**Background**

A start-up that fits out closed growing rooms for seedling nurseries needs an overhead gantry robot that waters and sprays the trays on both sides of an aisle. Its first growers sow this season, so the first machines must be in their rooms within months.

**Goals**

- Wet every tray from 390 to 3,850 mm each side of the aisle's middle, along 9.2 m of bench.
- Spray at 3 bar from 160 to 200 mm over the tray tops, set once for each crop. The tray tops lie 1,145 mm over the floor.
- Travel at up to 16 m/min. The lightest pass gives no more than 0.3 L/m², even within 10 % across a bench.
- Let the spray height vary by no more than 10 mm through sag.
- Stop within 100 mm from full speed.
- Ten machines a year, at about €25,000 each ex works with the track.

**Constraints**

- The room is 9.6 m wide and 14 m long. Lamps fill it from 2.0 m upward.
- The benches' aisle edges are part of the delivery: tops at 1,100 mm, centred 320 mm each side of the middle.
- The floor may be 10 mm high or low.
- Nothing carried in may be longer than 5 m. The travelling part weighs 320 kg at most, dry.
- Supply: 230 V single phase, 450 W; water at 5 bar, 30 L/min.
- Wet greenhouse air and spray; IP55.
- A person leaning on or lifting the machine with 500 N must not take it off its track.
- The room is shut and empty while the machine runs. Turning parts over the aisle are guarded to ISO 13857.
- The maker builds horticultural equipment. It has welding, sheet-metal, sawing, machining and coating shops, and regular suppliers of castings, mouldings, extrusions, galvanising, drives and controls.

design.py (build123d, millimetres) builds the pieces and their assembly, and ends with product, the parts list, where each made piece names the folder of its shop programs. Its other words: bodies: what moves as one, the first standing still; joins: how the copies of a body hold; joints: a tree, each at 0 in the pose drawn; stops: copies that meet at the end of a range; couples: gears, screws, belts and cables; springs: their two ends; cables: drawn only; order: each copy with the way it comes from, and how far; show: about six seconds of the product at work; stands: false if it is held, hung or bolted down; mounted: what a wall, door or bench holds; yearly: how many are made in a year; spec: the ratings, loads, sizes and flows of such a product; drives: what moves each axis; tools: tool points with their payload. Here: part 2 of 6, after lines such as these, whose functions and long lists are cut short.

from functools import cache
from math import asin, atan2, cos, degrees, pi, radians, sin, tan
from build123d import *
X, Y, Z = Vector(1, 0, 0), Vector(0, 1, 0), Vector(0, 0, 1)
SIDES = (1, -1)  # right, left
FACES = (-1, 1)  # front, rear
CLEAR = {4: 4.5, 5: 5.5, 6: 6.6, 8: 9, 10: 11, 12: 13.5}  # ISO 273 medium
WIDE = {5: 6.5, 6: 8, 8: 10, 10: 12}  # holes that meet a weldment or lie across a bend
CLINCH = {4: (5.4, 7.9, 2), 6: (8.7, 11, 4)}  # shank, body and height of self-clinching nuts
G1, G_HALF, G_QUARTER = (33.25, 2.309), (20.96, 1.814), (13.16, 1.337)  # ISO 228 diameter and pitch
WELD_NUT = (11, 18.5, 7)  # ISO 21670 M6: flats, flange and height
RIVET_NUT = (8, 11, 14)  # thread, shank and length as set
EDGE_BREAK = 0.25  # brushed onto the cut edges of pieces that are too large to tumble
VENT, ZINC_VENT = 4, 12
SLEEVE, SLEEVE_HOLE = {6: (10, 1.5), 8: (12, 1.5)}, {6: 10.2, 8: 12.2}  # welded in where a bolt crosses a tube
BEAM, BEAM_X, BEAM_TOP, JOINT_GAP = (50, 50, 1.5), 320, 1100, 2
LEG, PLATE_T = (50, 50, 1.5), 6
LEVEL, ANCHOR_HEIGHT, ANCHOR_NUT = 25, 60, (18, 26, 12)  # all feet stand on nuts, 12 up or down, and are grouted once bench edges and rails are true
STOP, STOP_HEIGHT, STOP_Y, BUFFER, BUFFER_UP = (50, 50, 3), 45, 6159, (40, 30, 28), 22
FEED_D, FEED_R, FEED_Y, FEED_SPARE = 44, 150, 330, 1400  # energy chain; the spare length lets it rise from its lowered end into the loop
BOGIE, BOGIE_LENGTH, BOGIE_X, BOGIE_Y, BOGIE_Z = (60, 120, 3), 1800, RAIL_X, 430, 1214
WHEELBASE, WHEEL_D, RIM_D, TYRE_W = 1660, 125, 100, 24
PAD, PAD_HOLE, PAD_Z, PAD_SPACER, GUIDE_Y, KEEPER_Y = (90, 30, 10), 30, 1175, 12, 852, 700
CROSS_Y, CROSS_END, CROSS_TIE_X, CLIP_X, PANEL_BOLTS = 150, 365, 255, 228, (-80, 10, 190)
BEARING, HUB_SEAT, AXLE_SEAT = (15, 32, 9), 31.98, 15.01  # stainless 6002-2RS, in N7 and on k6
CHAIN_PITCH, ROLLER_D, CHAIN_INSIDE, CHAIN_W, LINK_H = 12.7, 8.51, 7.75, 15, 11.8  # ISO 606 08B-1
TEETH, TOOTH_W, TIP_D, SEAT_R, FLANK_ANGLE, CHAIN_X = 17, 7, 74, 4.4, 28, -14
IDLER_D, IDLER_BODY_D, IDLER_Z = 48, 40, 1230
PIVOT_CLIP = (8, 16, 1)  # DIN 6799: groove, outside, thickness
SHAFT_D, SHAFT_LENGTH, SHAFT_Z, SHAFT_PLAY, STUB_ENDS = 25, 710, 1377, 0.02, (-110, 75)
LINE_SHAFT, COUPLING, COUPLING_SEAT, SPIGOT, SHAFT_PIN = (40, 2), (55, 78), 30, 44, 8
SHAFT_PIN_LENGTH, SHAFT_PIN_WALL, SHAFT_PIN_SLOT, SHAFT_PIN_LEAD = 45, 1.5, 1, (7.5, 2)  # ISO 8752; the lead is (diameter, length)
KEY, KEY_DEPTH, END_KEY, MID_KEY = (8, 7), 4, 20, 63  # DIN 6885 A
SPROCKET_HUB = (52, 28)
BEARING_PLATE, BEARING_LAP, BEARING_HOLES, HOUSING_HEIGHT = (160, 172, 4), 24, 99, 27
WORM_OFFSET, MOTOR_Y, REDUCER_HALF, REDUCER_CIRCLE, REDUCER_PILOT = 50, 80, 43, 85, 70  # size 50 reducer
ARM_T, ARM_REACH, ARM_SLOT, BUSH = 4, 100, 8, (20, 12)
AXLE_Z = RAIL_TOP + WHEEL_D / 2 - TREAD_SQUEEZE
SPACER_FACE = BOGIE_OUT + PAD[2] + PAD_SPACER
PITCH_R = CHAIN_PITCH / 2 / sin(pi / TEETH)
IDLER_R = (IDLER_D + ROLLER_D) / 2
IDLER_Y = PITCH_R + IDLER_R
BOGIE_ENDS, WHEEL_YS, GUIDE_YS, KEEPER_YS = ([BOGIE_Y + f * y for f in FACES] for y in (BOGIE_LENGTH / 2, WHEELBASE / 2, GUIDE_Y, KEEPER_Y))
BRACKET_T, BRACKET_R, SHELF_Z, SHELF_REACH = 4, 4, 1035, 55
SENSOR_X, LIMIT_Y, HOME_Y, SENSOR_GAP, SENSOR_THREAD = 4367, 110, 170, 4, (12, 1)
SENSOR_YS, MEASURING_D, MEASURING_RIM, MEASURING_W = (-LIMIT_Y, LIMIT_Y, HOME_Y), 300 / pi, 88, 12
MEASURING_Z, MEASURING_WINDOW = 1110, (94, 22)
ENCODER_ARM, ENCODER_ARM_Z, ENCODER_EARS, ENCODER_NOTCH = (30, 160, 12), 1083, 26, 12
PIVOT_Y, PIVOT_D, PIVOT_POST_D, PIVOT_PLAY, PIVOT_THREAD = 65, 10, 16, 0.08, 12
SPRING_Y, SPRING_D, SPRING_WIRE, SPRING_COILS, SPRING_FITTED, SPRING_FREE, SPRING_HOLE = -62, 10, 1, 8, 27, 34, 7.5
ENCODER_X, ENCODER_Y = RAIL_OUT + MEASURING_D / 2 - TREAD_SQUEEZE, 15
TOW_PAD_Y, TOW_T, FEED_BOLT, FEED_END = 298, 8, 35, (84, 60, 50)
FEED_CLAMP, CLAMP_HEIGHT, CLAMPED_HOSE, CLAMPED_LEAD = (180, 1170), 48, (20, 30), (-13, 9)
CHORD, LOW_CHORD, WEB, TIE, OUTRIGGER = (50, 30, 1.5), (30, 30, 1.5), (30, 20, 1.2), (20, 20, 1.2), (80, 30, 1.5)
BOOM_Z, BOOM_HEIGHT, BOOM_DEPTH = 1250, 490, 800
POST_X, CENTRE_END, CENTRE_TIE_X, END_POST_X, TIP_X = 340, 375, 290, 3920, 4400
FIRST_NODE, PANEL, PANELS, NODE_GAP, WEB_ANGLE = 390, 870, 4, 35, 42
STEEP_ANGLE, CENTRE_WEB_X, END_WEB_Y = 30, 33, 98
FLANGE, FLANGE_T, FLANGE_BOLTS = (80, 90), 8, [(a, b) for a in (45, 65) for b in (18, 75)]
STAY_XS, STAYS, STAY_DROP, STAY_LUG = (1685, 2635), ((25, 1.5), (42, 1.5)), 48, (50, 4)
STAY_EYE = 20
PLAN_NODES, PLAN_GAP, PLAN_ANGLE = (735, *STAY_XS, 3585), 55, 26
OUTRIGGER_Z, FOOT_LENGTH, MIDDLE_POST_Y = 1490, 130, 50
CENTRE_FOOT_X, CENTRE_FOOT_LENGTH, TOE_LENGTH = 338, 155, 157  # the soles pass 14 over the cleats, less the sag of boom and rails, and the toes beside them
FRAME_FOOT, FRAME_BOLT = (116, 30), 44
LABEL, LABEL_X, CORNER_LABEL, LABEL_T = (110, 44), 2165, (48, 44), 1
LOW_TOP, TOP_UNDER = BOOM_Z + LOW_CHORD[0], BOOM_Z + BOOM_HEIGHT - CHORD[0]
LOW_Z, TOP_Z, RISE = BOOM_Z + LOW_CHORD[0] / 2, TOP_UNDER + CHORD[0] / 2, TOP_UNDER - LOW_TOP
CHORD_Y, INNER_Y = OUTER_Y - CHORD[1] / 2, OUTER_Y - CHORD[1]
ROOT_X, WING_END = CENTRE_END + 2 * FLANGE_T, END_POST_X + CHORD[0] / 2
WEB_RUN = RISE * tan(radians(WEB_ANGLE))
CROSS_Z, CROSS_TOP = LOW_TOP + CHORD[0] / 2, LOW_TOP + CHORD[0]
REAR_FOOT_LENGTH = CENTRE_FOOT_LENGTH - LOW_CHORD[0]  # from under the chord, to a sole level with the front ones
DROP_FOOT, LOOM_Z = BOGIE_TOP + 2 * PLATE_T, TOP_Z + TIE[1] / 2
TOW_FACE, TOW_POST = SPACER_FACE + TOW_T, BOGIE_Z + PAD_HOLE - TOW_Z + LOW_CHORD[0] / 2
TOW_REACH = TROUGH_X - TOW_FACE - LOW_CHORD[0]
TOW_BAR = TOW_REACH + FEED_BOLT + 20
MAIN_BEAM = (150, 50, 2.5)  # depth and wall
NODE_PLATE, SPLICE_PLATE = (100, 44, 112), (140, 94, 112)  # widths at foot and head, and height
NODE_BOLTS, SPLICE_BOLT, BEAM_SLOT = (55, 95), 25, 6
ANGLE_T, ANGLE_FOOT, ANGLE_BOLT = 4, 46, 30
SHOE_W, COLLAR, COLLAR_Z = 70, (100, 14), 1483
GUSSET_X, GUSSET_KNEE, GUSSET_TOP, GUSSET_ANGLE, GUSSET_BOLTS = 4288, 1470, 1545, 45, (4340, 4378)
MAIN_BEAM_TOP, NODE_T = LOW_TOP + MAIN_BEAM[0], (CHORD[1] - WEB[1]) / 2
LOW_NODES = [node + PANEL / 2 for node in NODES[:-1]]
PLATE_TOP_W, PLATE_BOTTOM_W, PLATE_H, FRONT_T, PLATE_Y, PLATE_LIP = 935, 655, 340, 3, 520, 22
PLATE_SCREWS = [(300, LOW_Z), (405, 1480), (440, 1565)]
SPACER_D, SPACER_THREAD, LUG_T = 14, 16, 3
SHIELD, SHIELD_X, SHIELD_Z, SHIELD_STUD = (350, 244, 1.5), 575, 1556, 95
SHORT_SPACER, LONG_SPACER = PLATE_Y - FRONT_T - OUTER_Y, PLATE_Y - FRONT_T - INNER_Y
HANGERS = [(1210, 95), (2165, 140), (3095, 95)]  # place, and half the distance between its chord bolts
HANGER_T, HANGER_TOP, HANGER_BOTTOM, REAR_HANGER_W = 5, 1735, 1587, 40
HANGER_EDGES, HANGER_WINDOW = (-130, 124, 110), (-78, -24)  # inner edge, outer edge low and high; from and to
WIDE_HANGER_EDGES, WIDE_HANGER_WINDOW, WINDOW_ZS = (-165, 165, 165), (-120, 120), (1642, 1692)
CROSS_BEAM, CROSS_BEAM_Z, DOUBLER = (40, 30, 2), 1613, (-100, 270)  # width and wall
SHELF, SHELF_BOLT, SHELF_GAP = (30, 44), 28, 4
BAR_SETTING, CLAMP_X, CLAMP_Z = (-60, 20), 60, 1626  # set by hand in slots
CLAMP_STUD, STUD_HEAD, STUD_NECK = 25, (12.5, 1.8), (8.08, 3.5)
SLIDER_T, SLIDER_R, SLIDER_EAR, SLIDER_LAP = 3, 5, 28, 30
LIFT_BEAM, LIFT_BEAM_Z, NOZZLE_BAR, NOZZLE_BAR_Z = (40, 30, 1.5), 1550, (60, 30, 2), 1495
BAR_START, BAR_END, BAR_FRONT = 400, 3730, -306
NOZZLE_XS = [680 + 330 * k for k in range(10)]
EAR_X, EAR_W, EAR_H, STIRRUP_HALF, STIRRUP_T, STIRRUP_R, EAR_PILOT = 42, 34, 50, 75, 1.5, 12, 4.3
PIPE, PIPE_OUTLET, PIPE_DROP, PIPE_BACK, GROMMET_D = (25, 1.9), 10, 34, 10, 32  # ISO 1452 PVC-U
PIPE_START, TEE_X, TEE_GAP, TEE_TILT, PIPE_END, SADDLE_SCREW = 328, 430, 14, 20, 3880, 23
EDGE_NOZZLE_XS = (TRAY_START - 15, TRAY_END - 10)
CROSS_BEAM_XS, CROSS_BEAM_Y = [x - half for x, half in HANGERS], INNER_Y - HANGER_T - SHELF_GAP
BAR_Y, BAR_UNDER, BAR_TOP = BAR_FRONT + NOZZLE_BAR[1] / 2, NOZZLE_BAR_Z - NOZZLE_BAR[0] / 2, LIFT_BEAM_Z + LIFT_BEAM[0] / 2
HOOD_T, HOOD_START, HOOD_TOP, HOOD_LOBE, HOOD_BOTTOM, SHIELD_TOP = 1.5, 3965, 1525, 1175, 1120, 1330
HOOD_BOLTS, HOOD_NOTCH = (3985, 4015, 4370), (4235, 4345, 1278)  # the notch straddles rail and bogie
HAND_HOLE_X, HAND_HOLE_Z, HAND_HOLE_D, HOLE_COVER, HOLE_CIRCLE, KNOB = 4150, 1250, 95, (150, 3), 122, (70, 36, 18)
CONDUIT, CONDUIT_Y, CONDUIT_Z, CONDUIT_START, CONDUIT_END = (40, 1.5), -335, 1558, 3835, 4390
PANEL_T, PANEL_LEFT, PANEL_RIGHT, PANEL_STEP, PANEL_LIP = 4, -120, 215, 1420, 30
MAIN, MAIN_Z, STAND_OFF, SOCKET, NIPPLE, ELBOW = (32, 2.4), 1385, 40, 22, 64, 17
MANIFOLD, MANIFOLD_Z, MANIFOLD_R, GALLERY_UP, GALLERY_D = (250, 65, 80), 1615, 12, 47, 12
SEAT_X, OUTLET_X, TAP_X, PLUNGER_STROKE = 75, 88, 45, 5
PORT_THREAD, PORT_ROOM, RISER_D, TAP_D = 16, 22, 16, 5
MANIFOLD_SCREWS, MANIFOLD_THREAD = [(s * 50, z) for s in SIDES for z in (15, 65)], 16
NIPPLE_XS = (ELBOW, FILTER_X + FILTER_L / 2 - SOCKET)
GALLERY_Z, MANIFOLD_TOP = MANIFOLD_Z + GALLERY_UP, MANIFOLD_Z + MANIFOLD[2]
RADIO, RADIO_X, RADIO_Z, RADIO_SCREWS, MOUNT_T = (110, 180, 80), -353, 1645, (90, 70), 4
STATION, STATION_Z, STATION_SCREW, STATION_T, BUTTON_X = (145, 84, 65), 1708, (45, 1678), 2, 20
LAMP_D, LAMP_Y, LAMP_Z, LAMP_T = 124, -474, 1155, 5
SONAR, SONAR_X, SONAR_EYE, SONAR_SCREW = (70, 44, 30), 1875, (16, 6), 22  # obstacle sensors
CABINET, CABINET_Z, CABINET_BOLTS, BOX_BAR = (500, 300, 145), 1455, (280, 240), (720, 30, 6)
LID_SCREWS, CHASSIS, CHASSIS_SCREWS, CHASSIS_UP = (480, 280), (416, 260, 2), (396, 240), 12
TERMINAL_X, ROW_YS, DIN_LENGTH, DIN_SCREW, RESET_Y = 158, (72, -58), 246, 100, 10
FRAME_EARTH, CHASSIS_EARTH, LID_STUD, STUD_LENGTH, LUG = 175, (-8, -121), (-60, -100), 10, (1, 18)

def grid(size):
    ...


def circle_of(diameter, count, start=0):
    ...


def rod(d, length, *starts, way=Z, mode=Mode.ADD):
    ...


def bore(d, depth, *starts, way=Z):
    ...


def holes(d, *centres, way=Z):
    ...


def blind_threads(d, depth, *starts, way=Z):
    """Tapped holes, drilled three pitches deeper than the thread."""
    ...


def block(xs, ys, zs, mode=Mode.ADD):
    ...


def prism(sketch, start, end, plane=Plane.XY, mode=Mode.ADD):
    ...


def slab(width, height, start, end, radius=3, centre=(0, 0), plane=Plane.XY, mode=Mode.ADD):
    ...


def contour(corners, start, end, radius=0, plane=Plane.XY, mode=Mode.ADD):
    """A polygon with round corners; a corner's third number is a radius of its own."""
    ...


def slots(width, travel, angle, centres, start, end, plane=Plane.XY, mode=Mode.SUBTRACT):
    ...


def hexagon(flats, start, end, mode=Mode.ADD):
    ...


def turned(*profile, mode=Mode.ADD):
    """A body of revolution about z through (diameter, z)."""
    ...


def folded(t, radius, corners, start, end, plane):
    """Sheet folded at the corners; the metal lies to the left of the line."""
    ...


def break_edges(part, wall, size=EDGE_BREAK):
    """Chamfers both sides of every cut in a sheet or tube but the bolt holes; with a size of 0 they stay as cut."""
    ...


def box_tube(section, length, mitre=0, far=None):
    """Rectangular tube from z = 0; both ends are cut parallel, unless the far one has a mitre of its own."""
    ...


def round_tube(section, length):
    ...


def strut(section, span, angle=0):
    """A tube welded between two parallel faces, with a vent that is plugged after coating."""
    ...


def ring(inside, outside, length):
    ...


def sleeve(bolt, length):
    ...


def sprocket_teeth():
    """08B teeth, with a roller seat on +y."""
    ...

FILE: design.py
def make_torque_arm():
    with BuildPart() as part:
        rod(REDUCER_CIRCLE + 25, ARM_T, (0, 0))
        contour([(0, 45, 0), (-ARM_REACH - 22, 18), (-ARM_REACH - 22, -18), (0, -45, 0)], 0, ARM_T, 12)
        holes(REDUCER_PILOT + 0.5, (0, 0))
        holes(CLEAR[8], *circle_of(REDUCER_CIRCLE, 4, 45))
        holes(BUSH[0], (-ARM_REACH, 0))
    return part.part


def make_torque_lug():
    foot, back = CROSS_TOP - SHAFT_Z, ARM_REACH - CROSS_Y + CHORD[1] / 2
    with BuildPart() as part:
        contour([(18, 18), (-18, 18), (back - 26, foot, 0), (back, foot, 0), (back, foot - 40, 0), (18, -18)], 0, ARM_T, 10)
        slots(CLEAR[8], ARM_SLOT, 0, [(0, 0)], 0, ARM_T)
    return part.part


def make_sensor_bracket(edge=EDGE_BREAK):
    shelf, front, back = SHELF_Z - PAD_Z, HOME_Y + 16, -LIMIT_Y - 16
    with BuildPart() as part:
        folded(BRACKET_T, BRACKET_R, [(0, shelf + 25), (0, shelf), (SHELF_REACH, shelf)], -front, -back, Plane.XZ)
        contour([(66, 18), (-66, 18), (-85, shelf + 50), (back, shelf + 25, 0), (front, shelf + 25, 0), (85, shelf + 50)], 0, BRACKET_T, 8, Plane.YZ)
        slab(*MEASURING_WINDOW, 0, BRACKET_T, 5, (ENCODER_Y, MEASURING_Z - PAD_Z), Plane.YZ, Mode.SUBTRACT)
        break_edges(part, BRACKET_T, edge)
        holes(CLEAR[10], *[(0, s * PAD_HOLE, 0) for s in SIDES], way=X)
        holes(6, (0, ENCODER_Y + SPRING_Y, ENCODER_ARM_Z + ENCODER_ARM[2] / 2 - PAD_Z), way=X)
        holes(SENSOR_THREAD[0], *[(SENSOR_X - SPACER_FACE, y) for y in SENSOR_YS])
        holes(CLEAR[6], (ENCODER_X - SPACER_FACE, ENCODER_Y + PIVOT_Y))
    return part.part


def make_encoder_arm():
    width, length, t = ENCODER_ARM
    with BuildPart() as part:
        slab(width, length, 0, t, 6)
        slots(ENCODER_NOTCH, width, 0, [(-width / 2, 0)], 0, t)
        holes(PIVOT_D, (0, PIVOT_Y))
        holes(4, *[(0, f * ENCODER_EARS) for f in FACES])
        holes(SPRING_HOLE, (0, SPRING_Y, t / 2), way=X)
    return part.part


def make_pivot_post():
    d, shoulder = PIVOT_D - PIVOT_PLAY, ENCODER_ARM_Z - SHELF_Z - BRACKET_T
    groove = shoulder + ENCODER_ARM[2] + 0.2
    land, end = groove + PIVOT_CLIP[2] + 0.05, groove + 3.5
    with BuildPart() as part:
        turned((0, 0), (PIVOT_POST_D, 0), (PIVOT_POST_D, shoulder), (d, shoulder), (d, groove), (PIVOT_CLIP[0], groove),
               (PIVOT_CLIP[0], land), (d, land), (d, end - 0.5), (d - 1, end), (0, end))
        blind_threads(6, PIVOT_THREAD, (0, 0, 0))
    return part.part


def make_encoder_spring():
    return ring(SPRING_D - 2 * SPRING_WIRE, SPRING_D, SPRING_FITTED)


def make_tow_plate():
    """The post is welded beside the bolts, and the tongue carries the hose clamp."""
    half, post, x, y = PAD[0] / 2, FEED_Y - TOW_PAD_Y + 20, FEED_CLAMP[0] - TOW_PAD_Y, FEED_CLAMP[1] - BOGIE_Z
    with BuildPart() as part:
        contour([(post, half), (-16, half), (-16, y + 10), (x - 22, y + 10), (x - 22, y - 10), (post, y - 10)], 0, TOW_T, 6)
        holes(CLEAR[10], *[(0, s * PAD_HOLE) for s in SIDES])
        holes(6, (x, y))
    return part.part


def make_tow_post():
    with BuildPart() as part:
        box_tube(LOW_CHORD, TOW_POST)
    return part.part


def make_tow_bar():
    with BuildPart() as part:
        box_tube(LOW_CHORD, TOW_BAR)
        holes(SLEEVE_HOLE[6], *[(0, 0, TOW_REACH + s * FEED_BOLT) for s in SIDES], way=X)
    return part.part


# ---------------------------------------------------------------- Lattice


def make_centre_top_chord():
    with BuildPart() as part:
        box_tube(CHORD, 2 * CENTRE_END)
    return part.part


def make_centre_low_chord():
    with BuildPart() as part:
        box_tube(LOW_CHORD, 2 * CENTRE_END)
        holes(SLEEVE_HOLE[6], *[(0, 0, CENTRE_END + s * PLATE_SCREWS[0][0]) for s in SIDES], way=Y)
    return part.part


def make_front_chord():
    with BuildPart() as part:
        box_tube(CHORD, WING_END - ROOT_X)
        holes(SLEEVE_HOLE[8], *[(0, 0, x - ROOT_X) for x in STAY_XS], way=Y)
        holes(SLEEVE_HOLE[8], *[(0, 0, x + s * half - ROOT_X) for x, half in HANGERS for s in SIDES], way=Y)
    return part.part


def make_rear_chord():
    with BuildPart() as part:
        box_tube(CHORD, WING_END - ROOT_X)
        holes(SLEEVE_HOLE[8], *[(0, 0, x - ROOT_X) for x in (*STAY_XS, *CROSS_BEAM_XS)], way=Y)
        holes(SLEEVE_HOLE[6], *[(0, 0, SONAR_X + s * SONAR_SCREW - ROOT_X) for s in SIDES], way=Y)
    return part.part


def make_low_chord():
    with BuildPart() as part:
        box_tube(LOW_CHORD, WING_END - ROOT_X)
    return part.part


def make_chord_sleeve():
    return sleeve(8, CHORD[1])


def make_small_sleeve():
    return sleeve(6, CHORD[1])


def make_post():
    return strut(CHORD, RISE)


def make_diagonal():
    return strut(WEB, RISE, WEB_ANGLE)


def make_steep_diagonal():
    return strut(WEB, RISE, STEEP_ANGLE)


def make_frame_tie():
    return strut(CHORD, 2 * INNER_Y)


def make_drop_post():
    return strut(CHORD, OUTRIGGER_Z - OUTRIGGER[0] / 2 - DROP_FOOT)


def make_mid_tie():
    return strut(TIE, 2 * CHORD_Y - WEB[1])


def make_plan_brace():
    return strut(TIE, 2 * INNER_Y, PLAN_ANGLE)


def make_outrigger():
    with BuildPart() as part:
        box_tube(OUTRIGGER, TIP_X - WING_END)
        holes(SLEEVE_HOLE[6], *[(0, 0, x - WING_END) for x in HOOD_BOLTS], way=Y)
    return part.part


def make_parking_foot():
    with BuildPart() as part:
        box_tube(CHORD, FOOT_LENGTH)
    return part.part


def make_centre_foot():
    with BuildPart() as part:
        box_tube(CHORD, CENTRE_FOOT_LENGTH)
    return part.part


def make_rear_foot():
    """Keeps the centre frame from tipping backward while it stands on the bench edges."""
    with BuildPart() as part:
        box_tube(CHORD, REAR_FOOT_LENGTH)
    return part.part


def make_foot_toe():
    """Reaches down outside a bench edge, so that the centre frame cannot slide off while the wings go on."""
    with BuildPart() as part:
        box_tube(WEB, TOE_LENGTH)
    return part.part


def make_wing_flange():
    """The chord lands in the corner at the origin."""
    with BuildPart() as part:
        slab(*FLANGE, -FLANGE_T / 2, FLANGE_T / 2, centre=(FLANGE[0] / 2, FLANGE[1] / 2))
        holes(CLEAR[8], *FLANGE_BOLTS)
        holes(CLEAR[8], (LOW_CHORD[1] / 2, LOW_CHORD[0] / 2))
    return part.part


def make_frame_foot():
    with BuildPart() as part:
        slab(*FRAME_FOOT, 0, PLATE_T)
        holes(WIDE[10], *[(s * FRAME_BOLT, 0) for s in SIDES])
    return part.part


def make_main_beam():
    """Its back is toward -y. Top and bottom are drilled alike, so that it serves either wing: the upper holes take rivet nuts, and the lower ones drain it."""
    (height, depth, _), start = MAIN_BEAM, JOINT_GAP / 2
    with BuildPart() as part:
        box_tube(MAIN_BEAM, TIP_X - start)
        bore(RIVET_NUT[1], depth, *[(up - height / 2, 0, x - start) for x in (SPLICE_BOLT, *LOW_NODES) for up in NODE_BOLTS], way=-Y)
        holes(RIVET_NUT[1], *[(0, ANGLE_BOLT - depth / 2, x - start) for x in (END_POST_X, *GUSSET_BOLTS)], way=X)
    return part.part


def beam_plate(size, bolts):
    """Stands on the low chord, against the feet of two diagonals."""
    foot, head, height = size
    with BuildPart() as part:
        contour([(foot / 2, 0, 2), (head / 2, height), (-head / 2, height), (-foot / 2, 0, 2)], 0, NODE_T, 8)
        slots(WIDE[8], BEAM_SLOT, 0, [(x, up) for x in bolts for up in NODE_BOLTS], 0, NODE_T)
    return part.part


def make_node_plate():
    return beam_plate(NODE_PLATE, [0])


def make_splice_plate():
    return beam_plate(SPLICE_PLATE, [s * SPLICE_BOLT for s in SIDES])


def beam_angle(start, end, height, bolts):
    """An angle that is welded to the front of the lattice, with its foot on the main beam."""
    folded(ANGLE_T, BRACKET_R, [(-ANGLE_FOOT, 0), (0, 0), (0, height)], start, end, Plane.YZ)
    slots(WIDE[8], BEAM_SLOT, 0, [(x, -ANGLE_BOLT) for x in bolts], 0, ANGLE_T)


def make_post_shoe():
    with BuildPart() as part:
        beam_angle(-SHOE_W / 2, SHOE_W / 2, COLLAR_Z - MAIN_BEAM_TOP, [0])
    return part.part


def make_post_collar():
    """Caps the shoe, and wraps the end post's inner side."""
    (width, reach), post = COLLAR, CHORD[0] / 2
    with BuildPart() as part:
        contour([(-width / 2, -reach), (width / 2, -reach), (width / 2, 0, 0), (-post, 0, 0), (-post, CHORD[1], 0), (-width / 2, CHORD[1])], -PLATE_T / 2, PLATE_T / 2, 5)
    return part.part


def gusset(side):
    """Ties an outrigger's tip to the main beam."""
    knee, top, heel = GUSSET_KNEE - MAIN_BEAM_TOP, GUSSET_TOP - MAIN_BEAM_TOP, 4 * ANGLE_T
    slant, tip = tan(radians(GUSSET_ANGLE)), TIP_X - GUSSET_X
    toe = (knee - heel) * slant
    outline = [(toe, heel, 6), (toe, 0, 0), (tip, 0, 0), (tip, top, 6), ((top - knee) * slant, top, 12), (0, knee, 12)]
    with BuildPart() as part:
        beam_angle(*sorted((0, side * tip)), top, [side * (x - GUSSET_X) for x in GUSSET_BOLTS])
        contour([(side * x, z, r) for x, z, r in outline][::side], 0, ANGLE_FOOT, plane=Plane.XZ, mode=Mode.INTERSECT)
        holes(WIDE[6], (side * (HOOD_BOLTS[2] - GUSSET_X), 0, OUTRIGGER_Z - MAIN_BEAM_TOP), way=Y)
    return part.part


def make_right_gusset():
    return gusset(1)


def make_left_gusset():
    return gusset(-1)


def stay(section):
    with BuildPart() as part:
        round_tube(section, 2 * (INNER_Y - STAY_LUG[1]))
    return part.part


def make_inner_stay():
    return stay(STAYS[0])


def make_outer_stay():
    return stay(STAYS[1])


def make_stay_lug():
    with BuildPart() as part:
        slots(STAY_LUG[0], STAY_DROP, 0, [(STAY_DROP / 2, 0)], 0, STAY_LUG[1], mode=Mode.ADD)
        holes(CLEAR[8], (0, 0))
        holes(STAY_EYE, (STAY_DROP, 0))
    return part.part


def label(size):
    with BuildPart() as part:
        slab(*size, 0, LABEL_T, 2)
    return part.part


def make_chord_label():
    return label(LABEL)


def make_corner_label():
    return label(CORNER_LABEL)


def make_front_plate(edge=EDGE_BREAK):
    bend = FRONT_T + BRACKET_R + 1
    with BuildPart() as part:
        folded(FRONT_T, BRACKET_R, [(PLATE_LIP, PLATE_H), (0, PLATE_H), (0, 0), (PLATE_LIP, 0)], -PLATE_TOP_W / 2, PLATE_TOP_W / 2, Plane.YZ)
        for s in SIDES:
            low, high = s * PLATE_BOTTOM_W / 2, s * PLATE_TOP_W / 2
            contour([(low, 0), (low, bend), (high, PLATE_H - bend), (high, 0)], -PLATE_LIP, 0, plane=Plane.XZ, mode=Mode.SUBTRACT)
        holes(CLEAR[6], *[(s * x, 0, z - BOOM_Z) for s in SIDES for x, z in PLATE_SCREWS], way=Y)
        break_edges(part, FRONT_T, edge)
    return part.part


def shield_studs():
    """They stand on the first rear diagonal."""
    return [(FIRST_NODE + NODE_GAP + (TOP_UNDER - SHIELD_Z - f * SHIELD_STUD) * WEB_RUN / RISE - SHIELD_X, f * SHIELD_STUD) for f in FACES]


def make_splash_shield(edge=EDGE_BREAK):
    """Keeps the drift of the first nozzles off the control box."""
    with BuildPart() as part:
        slab(*SHIELD[:2], -SHIELD[2] / 2, SHIELD[2] / 2, 5)
        holes(WIDE[6], *shield_studs())
        break_edges(part, SHIELD[2], edge)
    return part.part


def make_plate_lug():
    (x1, z1), (x2, z2) = [(x - POST_X, z - PLATE_SCREWS[1][1]) for x, z in PLATE_SCREWS[1:]]
    with BuildPart() as part:
        contour([(0, z1 - 15), (x1 + 12, z1 - 15), (x2 + 20, z2 + 15), (0, z2 + 15)], -LUG_T / 2, LUG_T / 2, 5)
        holes(WIDE[6], (x1, z1), (x2, z2))
    return part.part


def spacer(length):
    with BuildPart() as part:
        rod(SPACER_D, length, (0, 0))
        chamfer(part.edges().filter_by(GeomType.CIRCLE), 0.5)
        blind_threads(6, SPACER_THREAD, (0, 0, 0))
        blind_threads(6, SPACER_THREAD, (0, 0, length), way=-Z)
    return part.part


def make_short_spacer():
    return spacer(SHORT_SPACER)


def make_long_spacer():
    return spacer(LONG_SPACER)


def make_radio_plate():
    with BuildPart() as part:
        slab(RADIO_SCREWS[0] + 18, RADIO_SCREWS[1] + 18, 0, MOUNT_T, 6)
        holes(CLEAR[5], *grid(RADIO_SCREWS))
    return part.part


def make_station_bracket():
    drop, t = STATION_SCREW[1] - TOP_UNDER, STATION_T
    with BuildPart() as part:
        folded(t, t, [(t, drop - 10), (t, -t), (CHORD[1] - 4, -t)], -STATION_SCREW[0] - 12, STATION_SCREW[0] + 12, Plane.YZ)
        holes(CLEAR[5], *[(s * STATION_SCREW[0], 0, drop) for s in SIDES], way=Y)
    return part.part


def make_sensor_tab():
    """Laps the back of the front chord."""
    width, height, _ = SONAR
    with BuildPart() as part:
        slab(width, height + CHORD[0] / 2, 0, LUG_T, 6, (0, CHORD[0] / 4))
        holes(CLEAR[6], *[(s * SONAR_SCREW, 0) for s in SIDES])
    return part.part


def make_lamp_tab():
    reach = -LAMP_Y - CHORD_Y + 10
    with BuildPart() as part:
        contour([(-38, -38, 20), (38, -38, 20), (38, reach), (-38, reach)], 0, LAMP_T, 3)
        holes(20.5, (0, 0))
    return part.part


def make_box_bar(edge=EDGE_BREAK):
    with BuildPart() as part:
        slab(*BOX_BAR[:2], 0, BOX_BAR[2])
        holes(WIDE[8], *[(s * CABINET_BOLTS[0] / 2, 0) for s in SIDES])
        break_edges(part, BOX_BAR[2], edge)
    return part.part


def din_screws():
    return [(s * DIN_SCREW, y) for y in ROW_YS for s in SIDES] + [(s * TERMINAL_X, f * DIN_SCREW) for s in SIDES for f in FACES]


def make_chassis_plate(edge=EDGE_BREAK):
    with BuildPart() as part:
        slab(*CHASSIS[:2], 0, CHASSIS[2], 5)
        holes(CLEAR[6], *grid(CHASSIS_SCREWS), CHASSIS_EARTH)
        holes(CLINCH[4][0], *din_screws())
        break_edges(part, CHASSIS[2], edge)
    return part.part

# ---------------------------------------------------------------- Spray bars and wing tips


def hanger_bracket(bolt, edges, window, edge=0):
    """Hangs behind the front chord, with the aisle toward -x; it carries a slider and the front end of a cross beam."""
    (inner, outer, shoulder), half = edges, HANGER_T / 2
    top, bottom, sill, lintel = (z - TOP_Z for z in (HANGER_TOP, HANGER_BOTTOM, *WINDOW_ZS))
    with BuildPart() as part:
        contour([(inner, bottom), (outer, bottom), *[(outer, sill), (shoulder, lintel)] * (shoulder < outer), (shoulder, top), (inner, top)], -half, half, 5)
        slab(window[1] - window[0], lintel - sill, -half, half, 5, (sum(window) / 2, (sill + lintel) / 2), mode=Mode.SUBTRACT)
        holes(CLEAR[8], *[(s * bolt, 0) for s in SIDES])
        holes(8, *[(s * CLAMP_X, CLAMP_Z - TOP_Z) for s in SIDES])
        break_edges(part, HANGER_T, edge)
    return part.part


def make_hanger_bracket():
    return hanger_bracket(HANGERS[0][1], HANGER_EDGES, HANGER_WINDOW)


def make_wide_hanger_bracket(edge=EDGE_BREAK):
    return hanger_bracket(HANGERS[1][1], WIDE_HANGER_EDGES, WIDE_HANGER_WINDOW, edge)


def make_rear_hanger():
    with BuildPart() as part:
        slab(REAR_HANGER_W, HANGER_TOP - HANGER_BOTTOM, 0, HANGER_T, 5, (0, (HANGER_TOP + HANGER_BOTTOM) / 2 - TOP_Z))
        holes(WIDE[8], (0, 0))
    return part.part


def make_cross_beam():
    """Props a hanger bracket against the rear chord, so that the spray bar cannot twist the front one."""
    with BuildPart() as part:
        box_tube(CROSS_BEAM, 2 * CROSS_BEAM_Y)
        bore(RIVET_NUT[1], CROSS_BEAM[0], *[(0, 0, CROSS_BEAM_Y + f * (CROSS_BEAM_Y + SHELF_GAP - SHELF_BOLT)) for f in FACES], way=-X)
    return part.part


def make_hanger_shelf():
    width, reach = SHELF
    with BuildPart() as part:
        contour([(0, -width / 2, 1), (reach, -width / 2), (reach, width / 2), (0, width / 2, 1)], -HANGER_T, 0, 6)
        holes(WIDE[8], (SHELF_BOLT, 0))
    return part.part


def make_doubler():
    """Stiffens the middle cross beam."""
    with BuildPart() as part:
        box_tube(CROSS_BEAM, DOUBLER[1] - DOUBLER[0])
    return part.part


def make_slider():
    """Two slotted ears behind the hanger bracket, a step over the lift beam, and a tail down the back of both bars."""
    (lowest, highest), half = BAR_SETTING, CLAMP_X + SLIDER_EAR / 2
    back, bolt = BAR_FRONT + NOZZLE_BAR[1] + INNER_Y - HANGER_T, CLAMP_Z - BAR_TOP
    top, tail = bolt - lowest + 12, NOZZLE_BAR_Z + NOZZLE_BAR[0] / 2 - SLIDER_LAP - BAR_TOP
    with BuildPart() as part:
        folded(SLIDER_T, SLIDER_R, [(0, top), (0, SLIDER_R), (back, SLIDER_R), (back, tail)], -half, half, Plane.YZ)
        slab(2 * (half - SLIDER_EAR), 2 * (top - bolt), -SLIDER_T, 0, 12, (0, top), Plane.XZ, Mode.SUBTRACT)
        slots(WIDE[8], highest - lowest - WIDE[8] + 8, 90, [(s * CLAMP_X, bolt - (lowest + highest) / 2) for s in SIDES], -SLIDER_T, 0, Plane.XZ)
    return part.part


def make_lift_beam():
    with BuildPart() as part:
        box_tube(LIFT_BEAM, BAR_END - BAR_START)
        break_edges(part, LIFT_BEAM[2])
    return part.part


def make_nozzle_bar():
    """Drilled through both walls, so that it serves either wing."""
    with BuildPart() as part:
        box_tube(NOZZLE_BAR, BAR_END - BAR_START)
        holes(EAR_PILOT, *[(0, 0, x + s * EAR_X - BAR_START) for x in NOZZLE_XS for s in SIDES], way=Y)
        break_edges(part, NOZZLE_BAR[2])
    return part.part


def make_nozzle_hanger():
    """Two ears on the bar's face, and two legs that carry the pipe."""
    t, half, drop, face = STIRRUP_T, GROMMET_D / 2 + 6, PIPE_DROP + GROMMET_D / 2 + 6, -NOZZLE_BAR[1] / 2
    with BuildPart() as part:
        folded(t, STIRRUP_R, [(STIRRUP_HALF, -drop), (STIRRUP_HALF, 0), (-STIRRUP_HALF, 0), (-STIRRUP_HALF, -drop)], -PIPE_BACK - half, half - PIPE_BACK, Plane.XZ)
        for s in SIDES:
            folded(t, t, [(0, 0), (face, 0), (face, EAR_H)], s * EAR_X - EAR_W / 2, s * EAR_X + EAR_W / 2, Plane.YZ)
        holes(GROMMET_D, (0, PIPE_BACK, -PIPE_DROP), way=X)
        holes(WIDE[5], *[(s * EAR_X, 0, NOZZLE_BAR[0] / 2) for s in SIDES], way=Y)
    return part.part


def pipe(start, end, outlets):
    with BuildPart() as part:
        round_tube(PIPE, end - start)
        bore(PIPE_OUTLET, PIPE[0], *[(0, 0, x - start) for x in outlets], way=X)
    return part.part


def make_spray_pipe():
    return pipe(TEE_X + TEE_GAP, PIPE_END, [*NOZZLE_XS, EDGE_NOZZLE_XS[1]])


def make_edge_pipe():
    return pipe(PIPE_START, TEE_X - TEE_GAP, EDGE_NOZZLE_XS[:1])


def make_tip_hood(edge=EDGE_BREAK):
    """Two cheeks and an end close in the carriage's drive and sensors."""
    inner, outer, near, far = (x - HAND_HOLE_X for x in (HOOD_START, TIP_X, *HOOD_NOTCH[:2]))
    top, lobe, bottom, shield, notch = (z - HAND_HOLE_Z for z in (HOOD_TOP, HOOD_LOBE, HOOD_BOTTOM, SHIELD_TOP, HOOD_NOTCH[2]))
    cheek = [(inner, top), (inner, lobe, 90), (-30, lobe), (-30, bottom), (near, bottom), (near, notch), (far, notch), (far, bottom), (outer - 10, bottom, 0), (outer - 10, top)]
    with BuildPart() as part:
        folded(HOOD_T, HOOD_T, [(outer - 20, -INNER_Y), (outer, -INNER_Y), (outer, INNER_Y), (outer - 20, INNER_Y)], bottom, shield, Plane.XY)
        for y in (-INNER_Y, INNER_Y - HOOD_T):
            contour(cheek, y, y + HOOD_T, 8, Plane.XZ)
        holes(HAND_HOLE_D, (0, 0, 0), way=Y)
        holes(CLEAR[6], *[(x, 0, z) for x, z in circle_of(HOLE_CIRCLE, 4)], way=Y)
        holes(WIDE[6], *[(x - HAND_HOLE_X, 0, OUTRIGGER_Z - HAND_HOLE_Z) for x in HOOD_BOLTS], way=Y)
        break_edges(part, HOOD_T, edge)
    return part.part


def make_hand_hole_cover():
    with BuildPart() as part:
        rod(*HOLE_COVER, (0, 0))
        holes(CLEAR[6], (0, 0), *circle_of(HOLE_CIRCLE, 4))
    return part.part


def make_conduit():
    with BuildPart() as part:
        round_tube(CONDUIT, CONDUIT_END - CONDUIT_START)
    return part.part


# ---------------------------------------------------------------- Water group


def make_water_panel(edge=EDGE_BREAK):
    bottom, step, top = -CHORD[0] / 2 + 8, PANEL_STEP - CROSS_Z, MANIFOLD_TOP - CROSS_Z
    with BuildPart() as part:
        folded(PANEL_T, BRACKET_R, [(PANEL_LEFT + 20, 0), (PANEL_LEFT, 0), (PANEL_LEFT, -PANEL_LIP)], bottom, MANIFOLD_Z - CROSS_Z - 20, Plane.XY)
        contour([(PANEL_LEFT + 10, bottom, 0), (PANEL_RIGHT, bottom), (PANEL_RIGHT, step), (75, top), (PANEL_LEFT + 10, top)], 0, PANEL_T, 8, Plane.XZ)
        holes(CLEAR[6], *[(x, 0, 0) for x in PANEL_BOLTS], way=Y)
        holes(CLEAR[6], *[(x, 0, MANIFOLD_Z + z - CROSS_Z) for x, z in MANIFOLD_SCREWS], way=Y)
        holes(WIDE[6], *[(x + NIPPLE / 2, 0, MAIN_Z - CROSS_Z) for x in NIPPLE_XS], way=Y)
        break_edges(part, PANEL_T, edge)
    return part.part


def make_nipple():
    with BuildPart() as part:
        round_tube(MAIN, NIPPLE)
    return part.part


def port_core(thread):
    """The tapping size of a pipe thread, to a quarter of a millimetre."""
    return round((thread[0] - thread[1]) * 4 - 0.5) / 4


def make_manifold():
    """The inlet rises into a gallery whose two ends are the seats of the solenoid valves."""
    length, depth, height = MANIFOLD
    below, above = -GALLERY_UP, height - GALLERY_UP
    with BuildPart() as part:
        slab(length, height, -STAND_OFF, depth - STAND_OFF, MANIFOLD_R, (0, (below + above) / 2), Plane.XZ)
        holes(GALLERY_D, (0, 0, 0), way=X)
        ports = [(G1, (0, 0, below), Z, PORT_ROOM, RISER_D)]
        for s in SIDES:
            ports += [(G1, (s * length / 2, 0, 0), -s * X, length / 2 - SEAT_X, None), (G_HALF, (s * OUTLET_X, 0, below), Z, PORT_ROOM, RISER_D),
                      (G_QUARTER, (s * TAP_X, 0, above), -Z, PORT_ROOM, TAP_D)]
        for thread, mouth, way, room, passage in ports:
            bore(thread[0], PORT_THREAD, mouth, way=way)
            bore(port_core(thread), room, mouth, way=way)
            if passage:
                bore(passage, abs(mouth[2]), mouth, way=way)
        blind_threads(6, MANIFOLD_THREAD, *[(x, STAND_OFF, z + below) for x, z in MANIFOLD_SCREWS], way=-Y)
    return part.part


# ---------------------------------------------------------------- Standard parts

HEXAGONS = {6: (10, 4, 5.2, 7), 8: (13, 5.3, 6.8, 9.2), 10: (16, 6.4, 8.4, 11.4), 12: (18, 7.5, 10.8, 14.4)}  # flats, head, nut, lock nut
CAP_HEADS = {4: (7, 3), 5: (8.5, 4), 6: (10, 5), 8: (13, 6), 10: (16, 8)}  # head, key
BUTTON_HEADS = {4: (7.6, 2.2, 2.5), 5: (9.5, 2.75, 3), 6: (10.5, 3.3, 4), 8: (14, 4.4, 5)}  # head, height, key


@cache
def hex_bolt(d, length):
    with BuildPart() as part:
        hexagon(HEXAGONS[d][0], 0, HEXAGONS[d][1])
        rod(d, length, (0, 0), way=-Z)
    return part.part


@cache
def cap_screw(d, length):
    head, key = CAP_HEADS[d]
    with BuildPart() as part:
        turned((0, -length), (d, -length), (d, 0), (head, 0), (head, 0.9 * d), (head - 0.2 * d, d), (0, d))
        hexagon(key, 0.45 * d, d, Mode.SUBTRACT)
    return part.part


@cache
def button_screw(d, length):
    head, height, key = BUTTON_HEADS[d]
    with BuildPart() as part:
        turned((0, -length), (d, -length), (d, 0), (head, 0), (head, 0.15 * height), (0.85 * head, 0.6 * height), (0.5 * head, height), (0, height))
        hexagon(key, 0.4 * height, height, Mode.SUBTRACT)
    return part.part


@cache
def lock_nut(d):
    flats, _, nut, height = HEXAGONS[d]
    with BuildPart() as part:
        hexagon(flats, 0, nut)
        rod(0.9 * flats, height, (0, 0))
        holes(d, (0, 0))
    return part.part


def clinch_nut(d):
    shank, body, height = CLINCH[d]
    with BuildPart() as part:
        turned((d, -0.9), (shank, -0.9), (shank, 0), (body, 0), (body, height), (d, height))
    return part.part


def plain_nut(d, flats, height):
    with BuildPart() as part:
        hexagon(flats, 0, height)
        holes(d, (0, 0))
    return part.part


def thin_nut(d, flats):
    return plain_nut(d, flats, d / 2)


def make_ear_screw():
    with BuildPart() as part:
        turned((0, -13), (1.1, -13), (5.5, -8.6), (5.5, 0), (10.4, 0), (10.4, 2.6), (7, 4.5), (0, 4.5))
        for angle in (0, 90):
            slots(1, 4, angle, [(0, 0)], 2.5, 4.5)
    return part.part


def make_set_screw():
    with BuildPart() as part:
        turned((0, -6), (4.8, -6), (6, -5.4), (6, 0), (0, 0))
        hexagon(3, -2.3, 0, Mode.SUBTRACT)
    return part.part


def e_clip(groove, outside, t):
    with BuildPart() as part:
        rod(outside, t, (0, 0))
        holes(groove, (0, 0))
        block((0, outside), (-0.43 * groove, 0.43 * groove), (0, t), Mode.SUBTRACT)
    return part.part


def key(length):
    with BuildPart() as part:
        slots(KEY[0], length - KEY[0], 0, [(0, 0)], 0, KEY[1], mode=Mode.ADD)
    return part.part


def make_shaft_pin():
    """A slotted spring pin as it sits in its hole; free, it is 8.5 to 8.8 across."""
    (tip, lead), inside, length = SHAFT_PIN_LEAD, SHAFT_PIN - 2 * SHAFT_PIN_WALL, SHAFT_PIN_LENGTH
    with BuildPart() as part:
        turned((inside, 0), (tip, 0), (SHAFT_PIN, lead), (SHAFT_PIN, length - lead), (tip, length), (inside, length))
        block((0, SHAFT_PIN), (-SHAFT_PIN_SLOT / 2, SHAFT_PIN_SLOT / 2), (0, length), Mode.SUBTRACT)
    return part.part


def keyed_bore():
    """25 H7 with a DIN 6885 keyway toward +y."""
    holes(SHAFT_D, (0, 0))
    block((-KEY[0] / 2, KEY[0] / 2), (0, SHAFT_D / 2 + 3.3), (-100, 100), Mode.SUBTRACT)


def make_inner_ring():
    return ring(BEARING[0], 20.4, BEARING[2])


def make_outer_ring():
    _, d, w = BEARING
    with BuildPart() as part:
        turned((20.5, 0.3), (27, 0.3), (27, 0), (d, 0), (d, w), (27, w), (27, w - 0.3), (20.5, w - 0.3))
    return part.part


def gland(thread, flats, height, cable):
    with BuildPart() as part:
        turned((0, -8), (thread, -8), (thread, 5.5), (flats + 2, 5.5), (flats + 2, height - 6), (thread, height), (0, height))
        hexagon(flats, 0, 3.5)
        holes(cable, (0, 0))
    return part.part


def tube_plug(section):
    width, depth, wall = section
    with BuildPart() as part:
        slab(width, depth, 0, 3, 2 * wall)
        slab(width - 2 * wall, depth - 2 * wall, -12, 0, wall)
        slab(width - 2 * wall - 3, depth - 2 * wall - 3, -12, 0, 0.5, mode=Mode.SUBTRACT)
    return part.part


def hole_plug(d, wall, rim, head):
    """A hollow plug whose barb snaps behind the wall."""
    end = -wall - 7.5
    with BuildPart() as part:
        turned((0, 0), (d - 3, 0), (d - 3, end), (d - 1, end), (d + 0.7, -wall), (d, -wall), (d, 0), (d + 2 * rim, 0), (d + rim, head), (0, head))
    return part.part


def make_vent_plug():
    with BuildPart() as part:
        turned((0, -5), (VENT - 1, -5), (VENT + 0.8, -3), (VENT + 0.8, 0), (2 * VENT, 0), (1.5 * VENT, 1), (0, 1))
    return part.part


def flange_nut(face, way, size=ANCHOR_NUT):
    """With its flange on the face."""
    flats, flange, height = size
    hexagon(flats, *sorted((face, face + way * height)))
    rod(flange, 2, (0, 0, face), way=way * Z)


def make_levelling_anchor():
    with BuildPart() as part:
        rod(12, ANCHOR_HEIGHT, (0, 0))
        flange_nut(LEVEL, -1)
    return part.part


def make_anchor_nut():
    with BuildPart() as part:
        flange_nut(0, 1)
        holes(12, (0, 0))
    return part.part


def make_weld_nut():
    with BuildPart() as part:
        flange_nut(0, 1, WELD_NUT)
        holes(6, (0, 0))
    return part.part


def make_clamp_stud():
    with BuildPart() as part:
        rod(8, CLAMP_STUD, (0, 0))
        rod(*STUD_NECK, (0, 0))
        rod(*STUD_HEAD, (0, 0), way=-Z)
    return part.part


def plain_rod(d, length):
    with BuildPart() as part:
        rod(d, length, (0, 0))
    return part.part


def make_cover_knob():
    length, width, height = KNOB
    with BuildPart() as part:
        slots(width, length - width, 0, [(0, 0)], 0, height, mode=Mode.ADD)
        fillet(part.edges().group_by(Axis.Z)[-1], 5)
        holes(CLEAR[6], (0, 0))
    return part.part


def make_buffer():
    d, height, stud = BUFFER
    with BuildPart() as part:
        turned((0, -stud), (10, -stud), (10, 0), (d, 0), (d, height - 4), (d - 8, height), (0, height))
    return part.part


def make_grommet():
    wall = STIRRUP_T / 2
    with BuildPart() as part:
        turned((PIPE[0] - 0.8, -4), (35, -4), (38, -wall), (GROMMET_D, -wall), (GROMMET_D, wall), (38, wall), (35, 4), (PIPE[0] - 0.8, 4))
    return part.part


# ---------------------------------------------------------------- Bought drive parts


def make_tyre():
    with BuildPart() as part:
        turned((RIM_D, 0), (WHEEL_D - 3, 0), (WHEEL_D, 1.5), (WHEEL_D, TYRE_W - 1.5), (WHEEL_D - 3, TYRE_W), (RIM_D, TYRE_W))
    return part.part


def make_drive_sprocket():
    with BuildPart() as part:
        sprocket_teeth()
        rod(*SPROCKET_HUB, (0, 0, -TOOTH_W / 2))
        keyed_bore()
        bore(6, SPROCKET_HUB[0], (0, 0, 13), way=X)
    return part.part


@cache
def chain_line(reach):
    """One side of the pitch line, about the axles' height: over the drive sprocket, under an idler and round the wheel at this reach."""
    top, idler, wheel = SHAFT_Z - AXLE_Z, Vector(IDLER_Y, IDLER_Z - AXLE_Z), Vector(reach, 0)
    between = wheel - idler
    slope = atan2(between.Y, between.X) + asin((IDLER_R + PITCH_R) / between.length)
    normal = Vector(-sin(slope), cos(slope))
    with BuildLine() as line:
        RadiusArc((0, top + PITCH_R), (PITCH_R, top), PITCH_R)
        Line((PITCH_R, top), (PITCH_R, idler.Y))
        RadiusArc((PITCH_R, idler.Y), idler - normal * IDLER_R, -IDLER_R)
        Line(idler - normal * IDLER_R, wheel + normal * PITCH_R)
        ThreePointArc(wheel + normal * PITCH_R, wheel + X * PITCH_R, wheel - Y * PITCH_R)
        Line(wheel - Y * PITCH_R, (0, -PITCH_R))
    return line.wire()


@cache
def chain_rollers(reach):
    """The rollers of that side, one pitch apart."""
    line, run = chain_line(reach), 0
    rollers = [line @ 0]
    while run + CHAIN_PITCH * 1.5 < line.length:
        run += 2 * CHAIN_PITCH - (line @ ((run + CHAIN_PITCH) / line.length) - rollers[-1]).length
        rollers.append(line @ (run / line.length))
    return [*rollers, line @ 1]


def make_chain():
    front, rear = map(abs, WHEEL_YS)
    with BuildSketch() as plates:
        with BuildLine():
            add(chain_line(front).mirror(Plane.YZ))
            add(chain_line(rear))
        trace(line_width=LINK_H)
    with BuildPart() as part:
        prism(plates.sketch, -CHAIN_W / 2, -CHAIN_INSIDE / 2)
        prism(plates.sketch, CHAIN_INSIDE / 2, CHAIN_W / 2)
        rod(ROLLER_D, CHAIN_INSIDE, *[(f * p.X, p.Y, -CHAIN_INSIDE / 2) for f, row in zip(FACES, (chain_rollers(front), chain_rollers(rear)[1:-1])) for p in row])
    return part.part


def make_bearing_housing():
    with BuildPart() as part:
        contour([(84, 0, 14), (0, 37, 34), (-84, 0, 14), (0, -37, 34)], 0, 14)
        turned((0, 14), (66, 14), (60, HOUSING_HEIGHT), (0, HOUSING_HEIGHT))
        holes(34.1, (0, 0))
        bore(40.1, 15.2, (0, 0, 8.4))
        holes(CLEAR[10], *[(s * BEARING_HOLES / 2, 0) for s in SIDES])
        rod(7, 12, (0, 30, 19), way=Y)
    return part.part


def make_bearing_insert():
    with BuildPart() as part:
        rod(34, 34, (0, 0, 2))
        rod(40, 15, (0, 0, 8.5))
        holes(SHAFT_D, (0, 0))
        bore(6, 20, (0, 0, 31.5), way=Y)
    return part.part


def make_coupling():
    """The keyed hub lies toward -z, and the spigot enters the line shaft."""
    d, length = COUPLING
    with BuildPart() as part:
        rod(d, length, (0, 0), way=-Z)
        for z in (-COUPLING_SEAT, COUPLING_SEAT + 2 - length):
            turned((d - 6, z), (d, z), (d, z - 2), (d - 6, z - 2), mode=Mode.SUBTRACT)
        keyed_bore()
        rod(LINE_SHAFT[0] - 2 * LINE_SHAFT[1] - 0.2, SPIGOT, (0, 0))
        chamfer(part.edges().group_by(Axis.Z)[-1], 1)
        holes(SHAFT_PIN, (0, 0, SPIGOT / 2), way=Y)
        bore(6, d, (0, 0, COUPLING_SEAT / 2 - length), way=X)
    return part.part


def make_reducer_case():
    """The hollow shaft lies along z and the motor flange, IEC 71 B14, faces +x."""
    with BuildPart() as part:
        slab(110, 134, -36, 36, 14, (0, 12))
        for z in (-REDUCER_HALF + 1, REDUCER_HALF - 9):
            slab(120, 144, z, z + 8, 6, (0, 12))
        rod(100, 2 * REDUCER_HALF, (0, 0, -REDUCER_HALF))
        rod(REDUCER_PILOT, 2 * REDUCER_HALF + 5, (0, 0, -REDUCER_HALF - 2.5))
        rod(60, MOTOR_Y + 58, (-58, WORM_OFFSET, 0), way=X)
        rod(105, 8, (MOTOR_Y, WORM_OFFSET, 0), way=-X)
        rod(10, 12, *[(MOTOR_Y, WORM_OFFSET + y, z) for y, z in circle_of(85, 4, 45)], way=-X)
        bore(70, 3, (MOTOR_Y, WORM_OFFSET, 0), way=-X)
        holes(40.1, (0, 0))
        bore(88, 50.2, (0, 0, -25.1))
        bore(25.1, MOTOR_Y + 48.1, (MOTOR_Y, WORM_OFFSET, 0), way=-X)
        for s in SIDES:
            bore(8, 10, *[(x, y, s * REDUCER_HALF) for x, y in circle_of(REDUCER_CIRCLE, 4, 45)], way=-s * Z)
    return part.part


def make_worm_wheel():
    with BuildPart() as part:
        Cylinder(20, 92)
        Cylinder(25, 50)
        Cylinder(39, 20)
        keyed_bore()
    return part.part


def make_worm():
    with BuildPart() as part:
        turned((0, -128), (25, -128), (25, -108), (21.5, -108), (21.5, -52), (25, -52), (25, -4), (14, -4), (14, -30), (0, -30))
        block((-2.5, 2.5), (0, 9), (-28, -4), Mode.SUBTRACT)
    return part.part


def make_motor_stator():
    with BuildPart() as part:
        with Locations((0, 0, 88)), PolarLocations(64, 24):
            Box(12, 2.5, 124)
        turned((0, -2.5), (70, -2.5), (70, 0), (105, 0), (105, 12), (126, 22), (126, 170), (0, 170))
        slab(86, 86, 55, 112, 8, (80, 0), Plane.ZX)
        rod(20, 62, (0, 90, 60), (0, 90, 100), way=-X)
        bore(65.6, 120.2, (0, 0, 24.9))
        holes(15.1, (0, 0))
    return part.part


def make_motor_rotor():
    """Shaft, key, cage, brake disc and fan."""
    with BuildPart() as part:
        turned((0, -30), (14, -30), (14, -3), (15, -3), (15, 25), (22, 25), (22, 50), (65, 50), (65, 120), (22, 120), (22, 145), (15, 145),
               (15, 174), (64, 174), (64, 181), (15, 181), (15, 220), (30, 220), (30, 236), (0, 236))
        block((-2.5, 2.5), (0, 9), (-28, -6))
        with Locations((0, 0, 228)), PolarLocations(34, 7):
            Box(44, 2, 16)
    return part.part


def make_motor_brake():
    with BuildPart() as part:
        turned((20, 170), (88, 170), (88, 212), (20, 212), (20, 181.2), (68, 181.2), (68, 173.8), (20, 173.8))
    return part.part


def make_fan_cowl():
    with BuildPart() as part:
        turned((140, 138), (143, 138), (143, 236), (124, 250), (0, 250), (0, 248.5), (123, 248.5), (140, 235))
        for length, rows in ((90, (0, 14, -14)), (70, (28, -28)), (44, (42, -42))):
            slots(6, length, 0, [(0, y) for y in rows], 248, 250)
    return part.part


def make_torque_bush():
    d, length = BUSH
    with BuildPart() as part:
        turned((8.2, -4), (d + 4, -4), (d + 4, 0), (d, 0), (d, ARM_T), (d + 4, ARM_T), (d + 4, length - 4), (8.2, length - 4))
    return part.part


def make_encoder():
    with BuildPart() as part:
        rod(38, 35, (0, 0), way=-Z)
        slots(14, 2 * ENCODER_EARS, 90, [(0, 0)], -3, 0, mode=Mode.ADD)
        holes(CLEAR[4], *[(0, f * ENCODER_EARS) for f in FACES])
        bore(8.06, 22, (0, 0), way=-Z)
        bore(28, 2.2, (0, 0, -22.1))
    return part.part


def make_measuring_wheel():
    """With the encoder's shaft and code disc."""
    middle = MEASURING_Z - ENCODER_ARM_Z
    low, high = middle - MEASURING_W / 2, middle + MEASURING_W / 2
    with BuildPart() as part:
        turned((0, -22), (26, -22), (26, -20), (8, -20), (8, low), (MEASURING_RIM, low), (MEASURING_RIM, high),
               (MEASURING_RIM - 6, high), (MEASURING_RIM - 8, middle), (18, middle), (16, high), (0, high))
    return part.part


def make_measuring_tread():
    return ring(MEASURING_RIM, MEASURING_D, MEASURING_W)


def make_sensor():
    with BuildPart() as part:
        turned((0, 0), (SENSOR_THREAD[0], 0), (SENSOR_THREAD[0], 48), (10, 48), (10, 62), (0, 62))
    return part.part


def make_chain_bracket():
    """The end of the energy chain, with its strain relief."""
    width, length, height = FEED_END
    with BuildPart() as part:
        slab(width, length / 2, 0, 5)
        contour([(-29, 0, 0), (29, 0, 0), (29, height), (-29, height)], -length / 2, length / 2, 20, Plane.XZ)
        holes(FEED_D + 1, (0, 0, height / 2), way=Y)
        holes(CLEAR[6], *[(s * FEED_BOLT, 0) for s in SIDES])
    return part.part


def make_water_inlet():
    with BuildPart() as part:
        turned((0, -32), (G1[0], -32), (G1[0], 0), (42, 0), (42, 48), (0, 48))
        rod(30, 40, (0, 0, FEED_END[2] / 2), way=Y)
        bore(24, 72, (0, 0, -32))
        bore(16, 40, (0, 0, FEED_END[2] / 2), way=Y)
    return part.part


def make_supply_plug():
    with BuildPart() as part:
        turned((0, -8), (16, -8), (16, -24), (20, -24), (20, 0), (25, 0), (25, 40), (0, 40))
        rod(16, 20, (0, 0, FEED_END[2] / 2), way=Y)
        rod(2, 12, *[(x, y, -8) for x, y in circle_of(8, 3)], way=-Z)
    return part.part


def make_cable_clip():
    with BuildPart() as part:
        slab(44, 20, 0, 14)
        block((-18, 18), (-10, 10), (2, 12), Mode.SUBTRACT)
    return part.part


# ---------------------------------------------------------------- Bought water parts


def saddle(way):
    """Half of the clamp round the spray pipe, above it or below."""
    rod(37, 34, (-17, 0, 0), way=X)
    block((-7, 7), (-29, 29), (-5, 11))
    split(bisect_by=Plane.XY.offset(way / 2), keep=Keep.TOP if way > 0 else Keep.BOTTOM)
    holes(4 if way > 0 else CLEAR[4], *[(0, f * SADDLE_SCREW) for f in FACES])


def make_nozzle_body():
    with BuildPart() as part:
        saddle(-1)
        rod(20, 61, (0, 0, -5), way=-Z)
        rod(20, 20, (0, 0, -38), way=X)
        rod(32, 24, (18, 0, -38), way=X)
        holes(PIPE[0], (0, 0, 0), way=X)
        rod(PIPE_OUTLET - 0.2, 5, (0, 0, -14))
        holes(6, (0, 0))
    return part.part


def make_nozzle_clamp():
    with BuildPart() as part:
        saddle(1)
        holes(PIPE[0], (0, 0, 0), way=X)
    return part.part


def make_nozzle_cap():
    with BuildPart() as part:
        turned((20, -56), (29, -56), (29, -72), (22, -79), (12, -79), (10, -85), (2, -85), (2, -82), (6, -78), (6, -66), (20, -66))
        for s in SIDES:
            block((s * 13, s * 19), (-1.5, 1.5), (-72, -57))
        block((-6, 6), (-0.5, 0.5), (-85, -83), Mode.SUBTRACT)
    return part.part


def ferrule(start):
    """The crimped end of a 19 mm hose."""
    turned((16, start), (24, start), (24, start + 6), (30, start + 6), (30, start + 36), (16, start + 36))
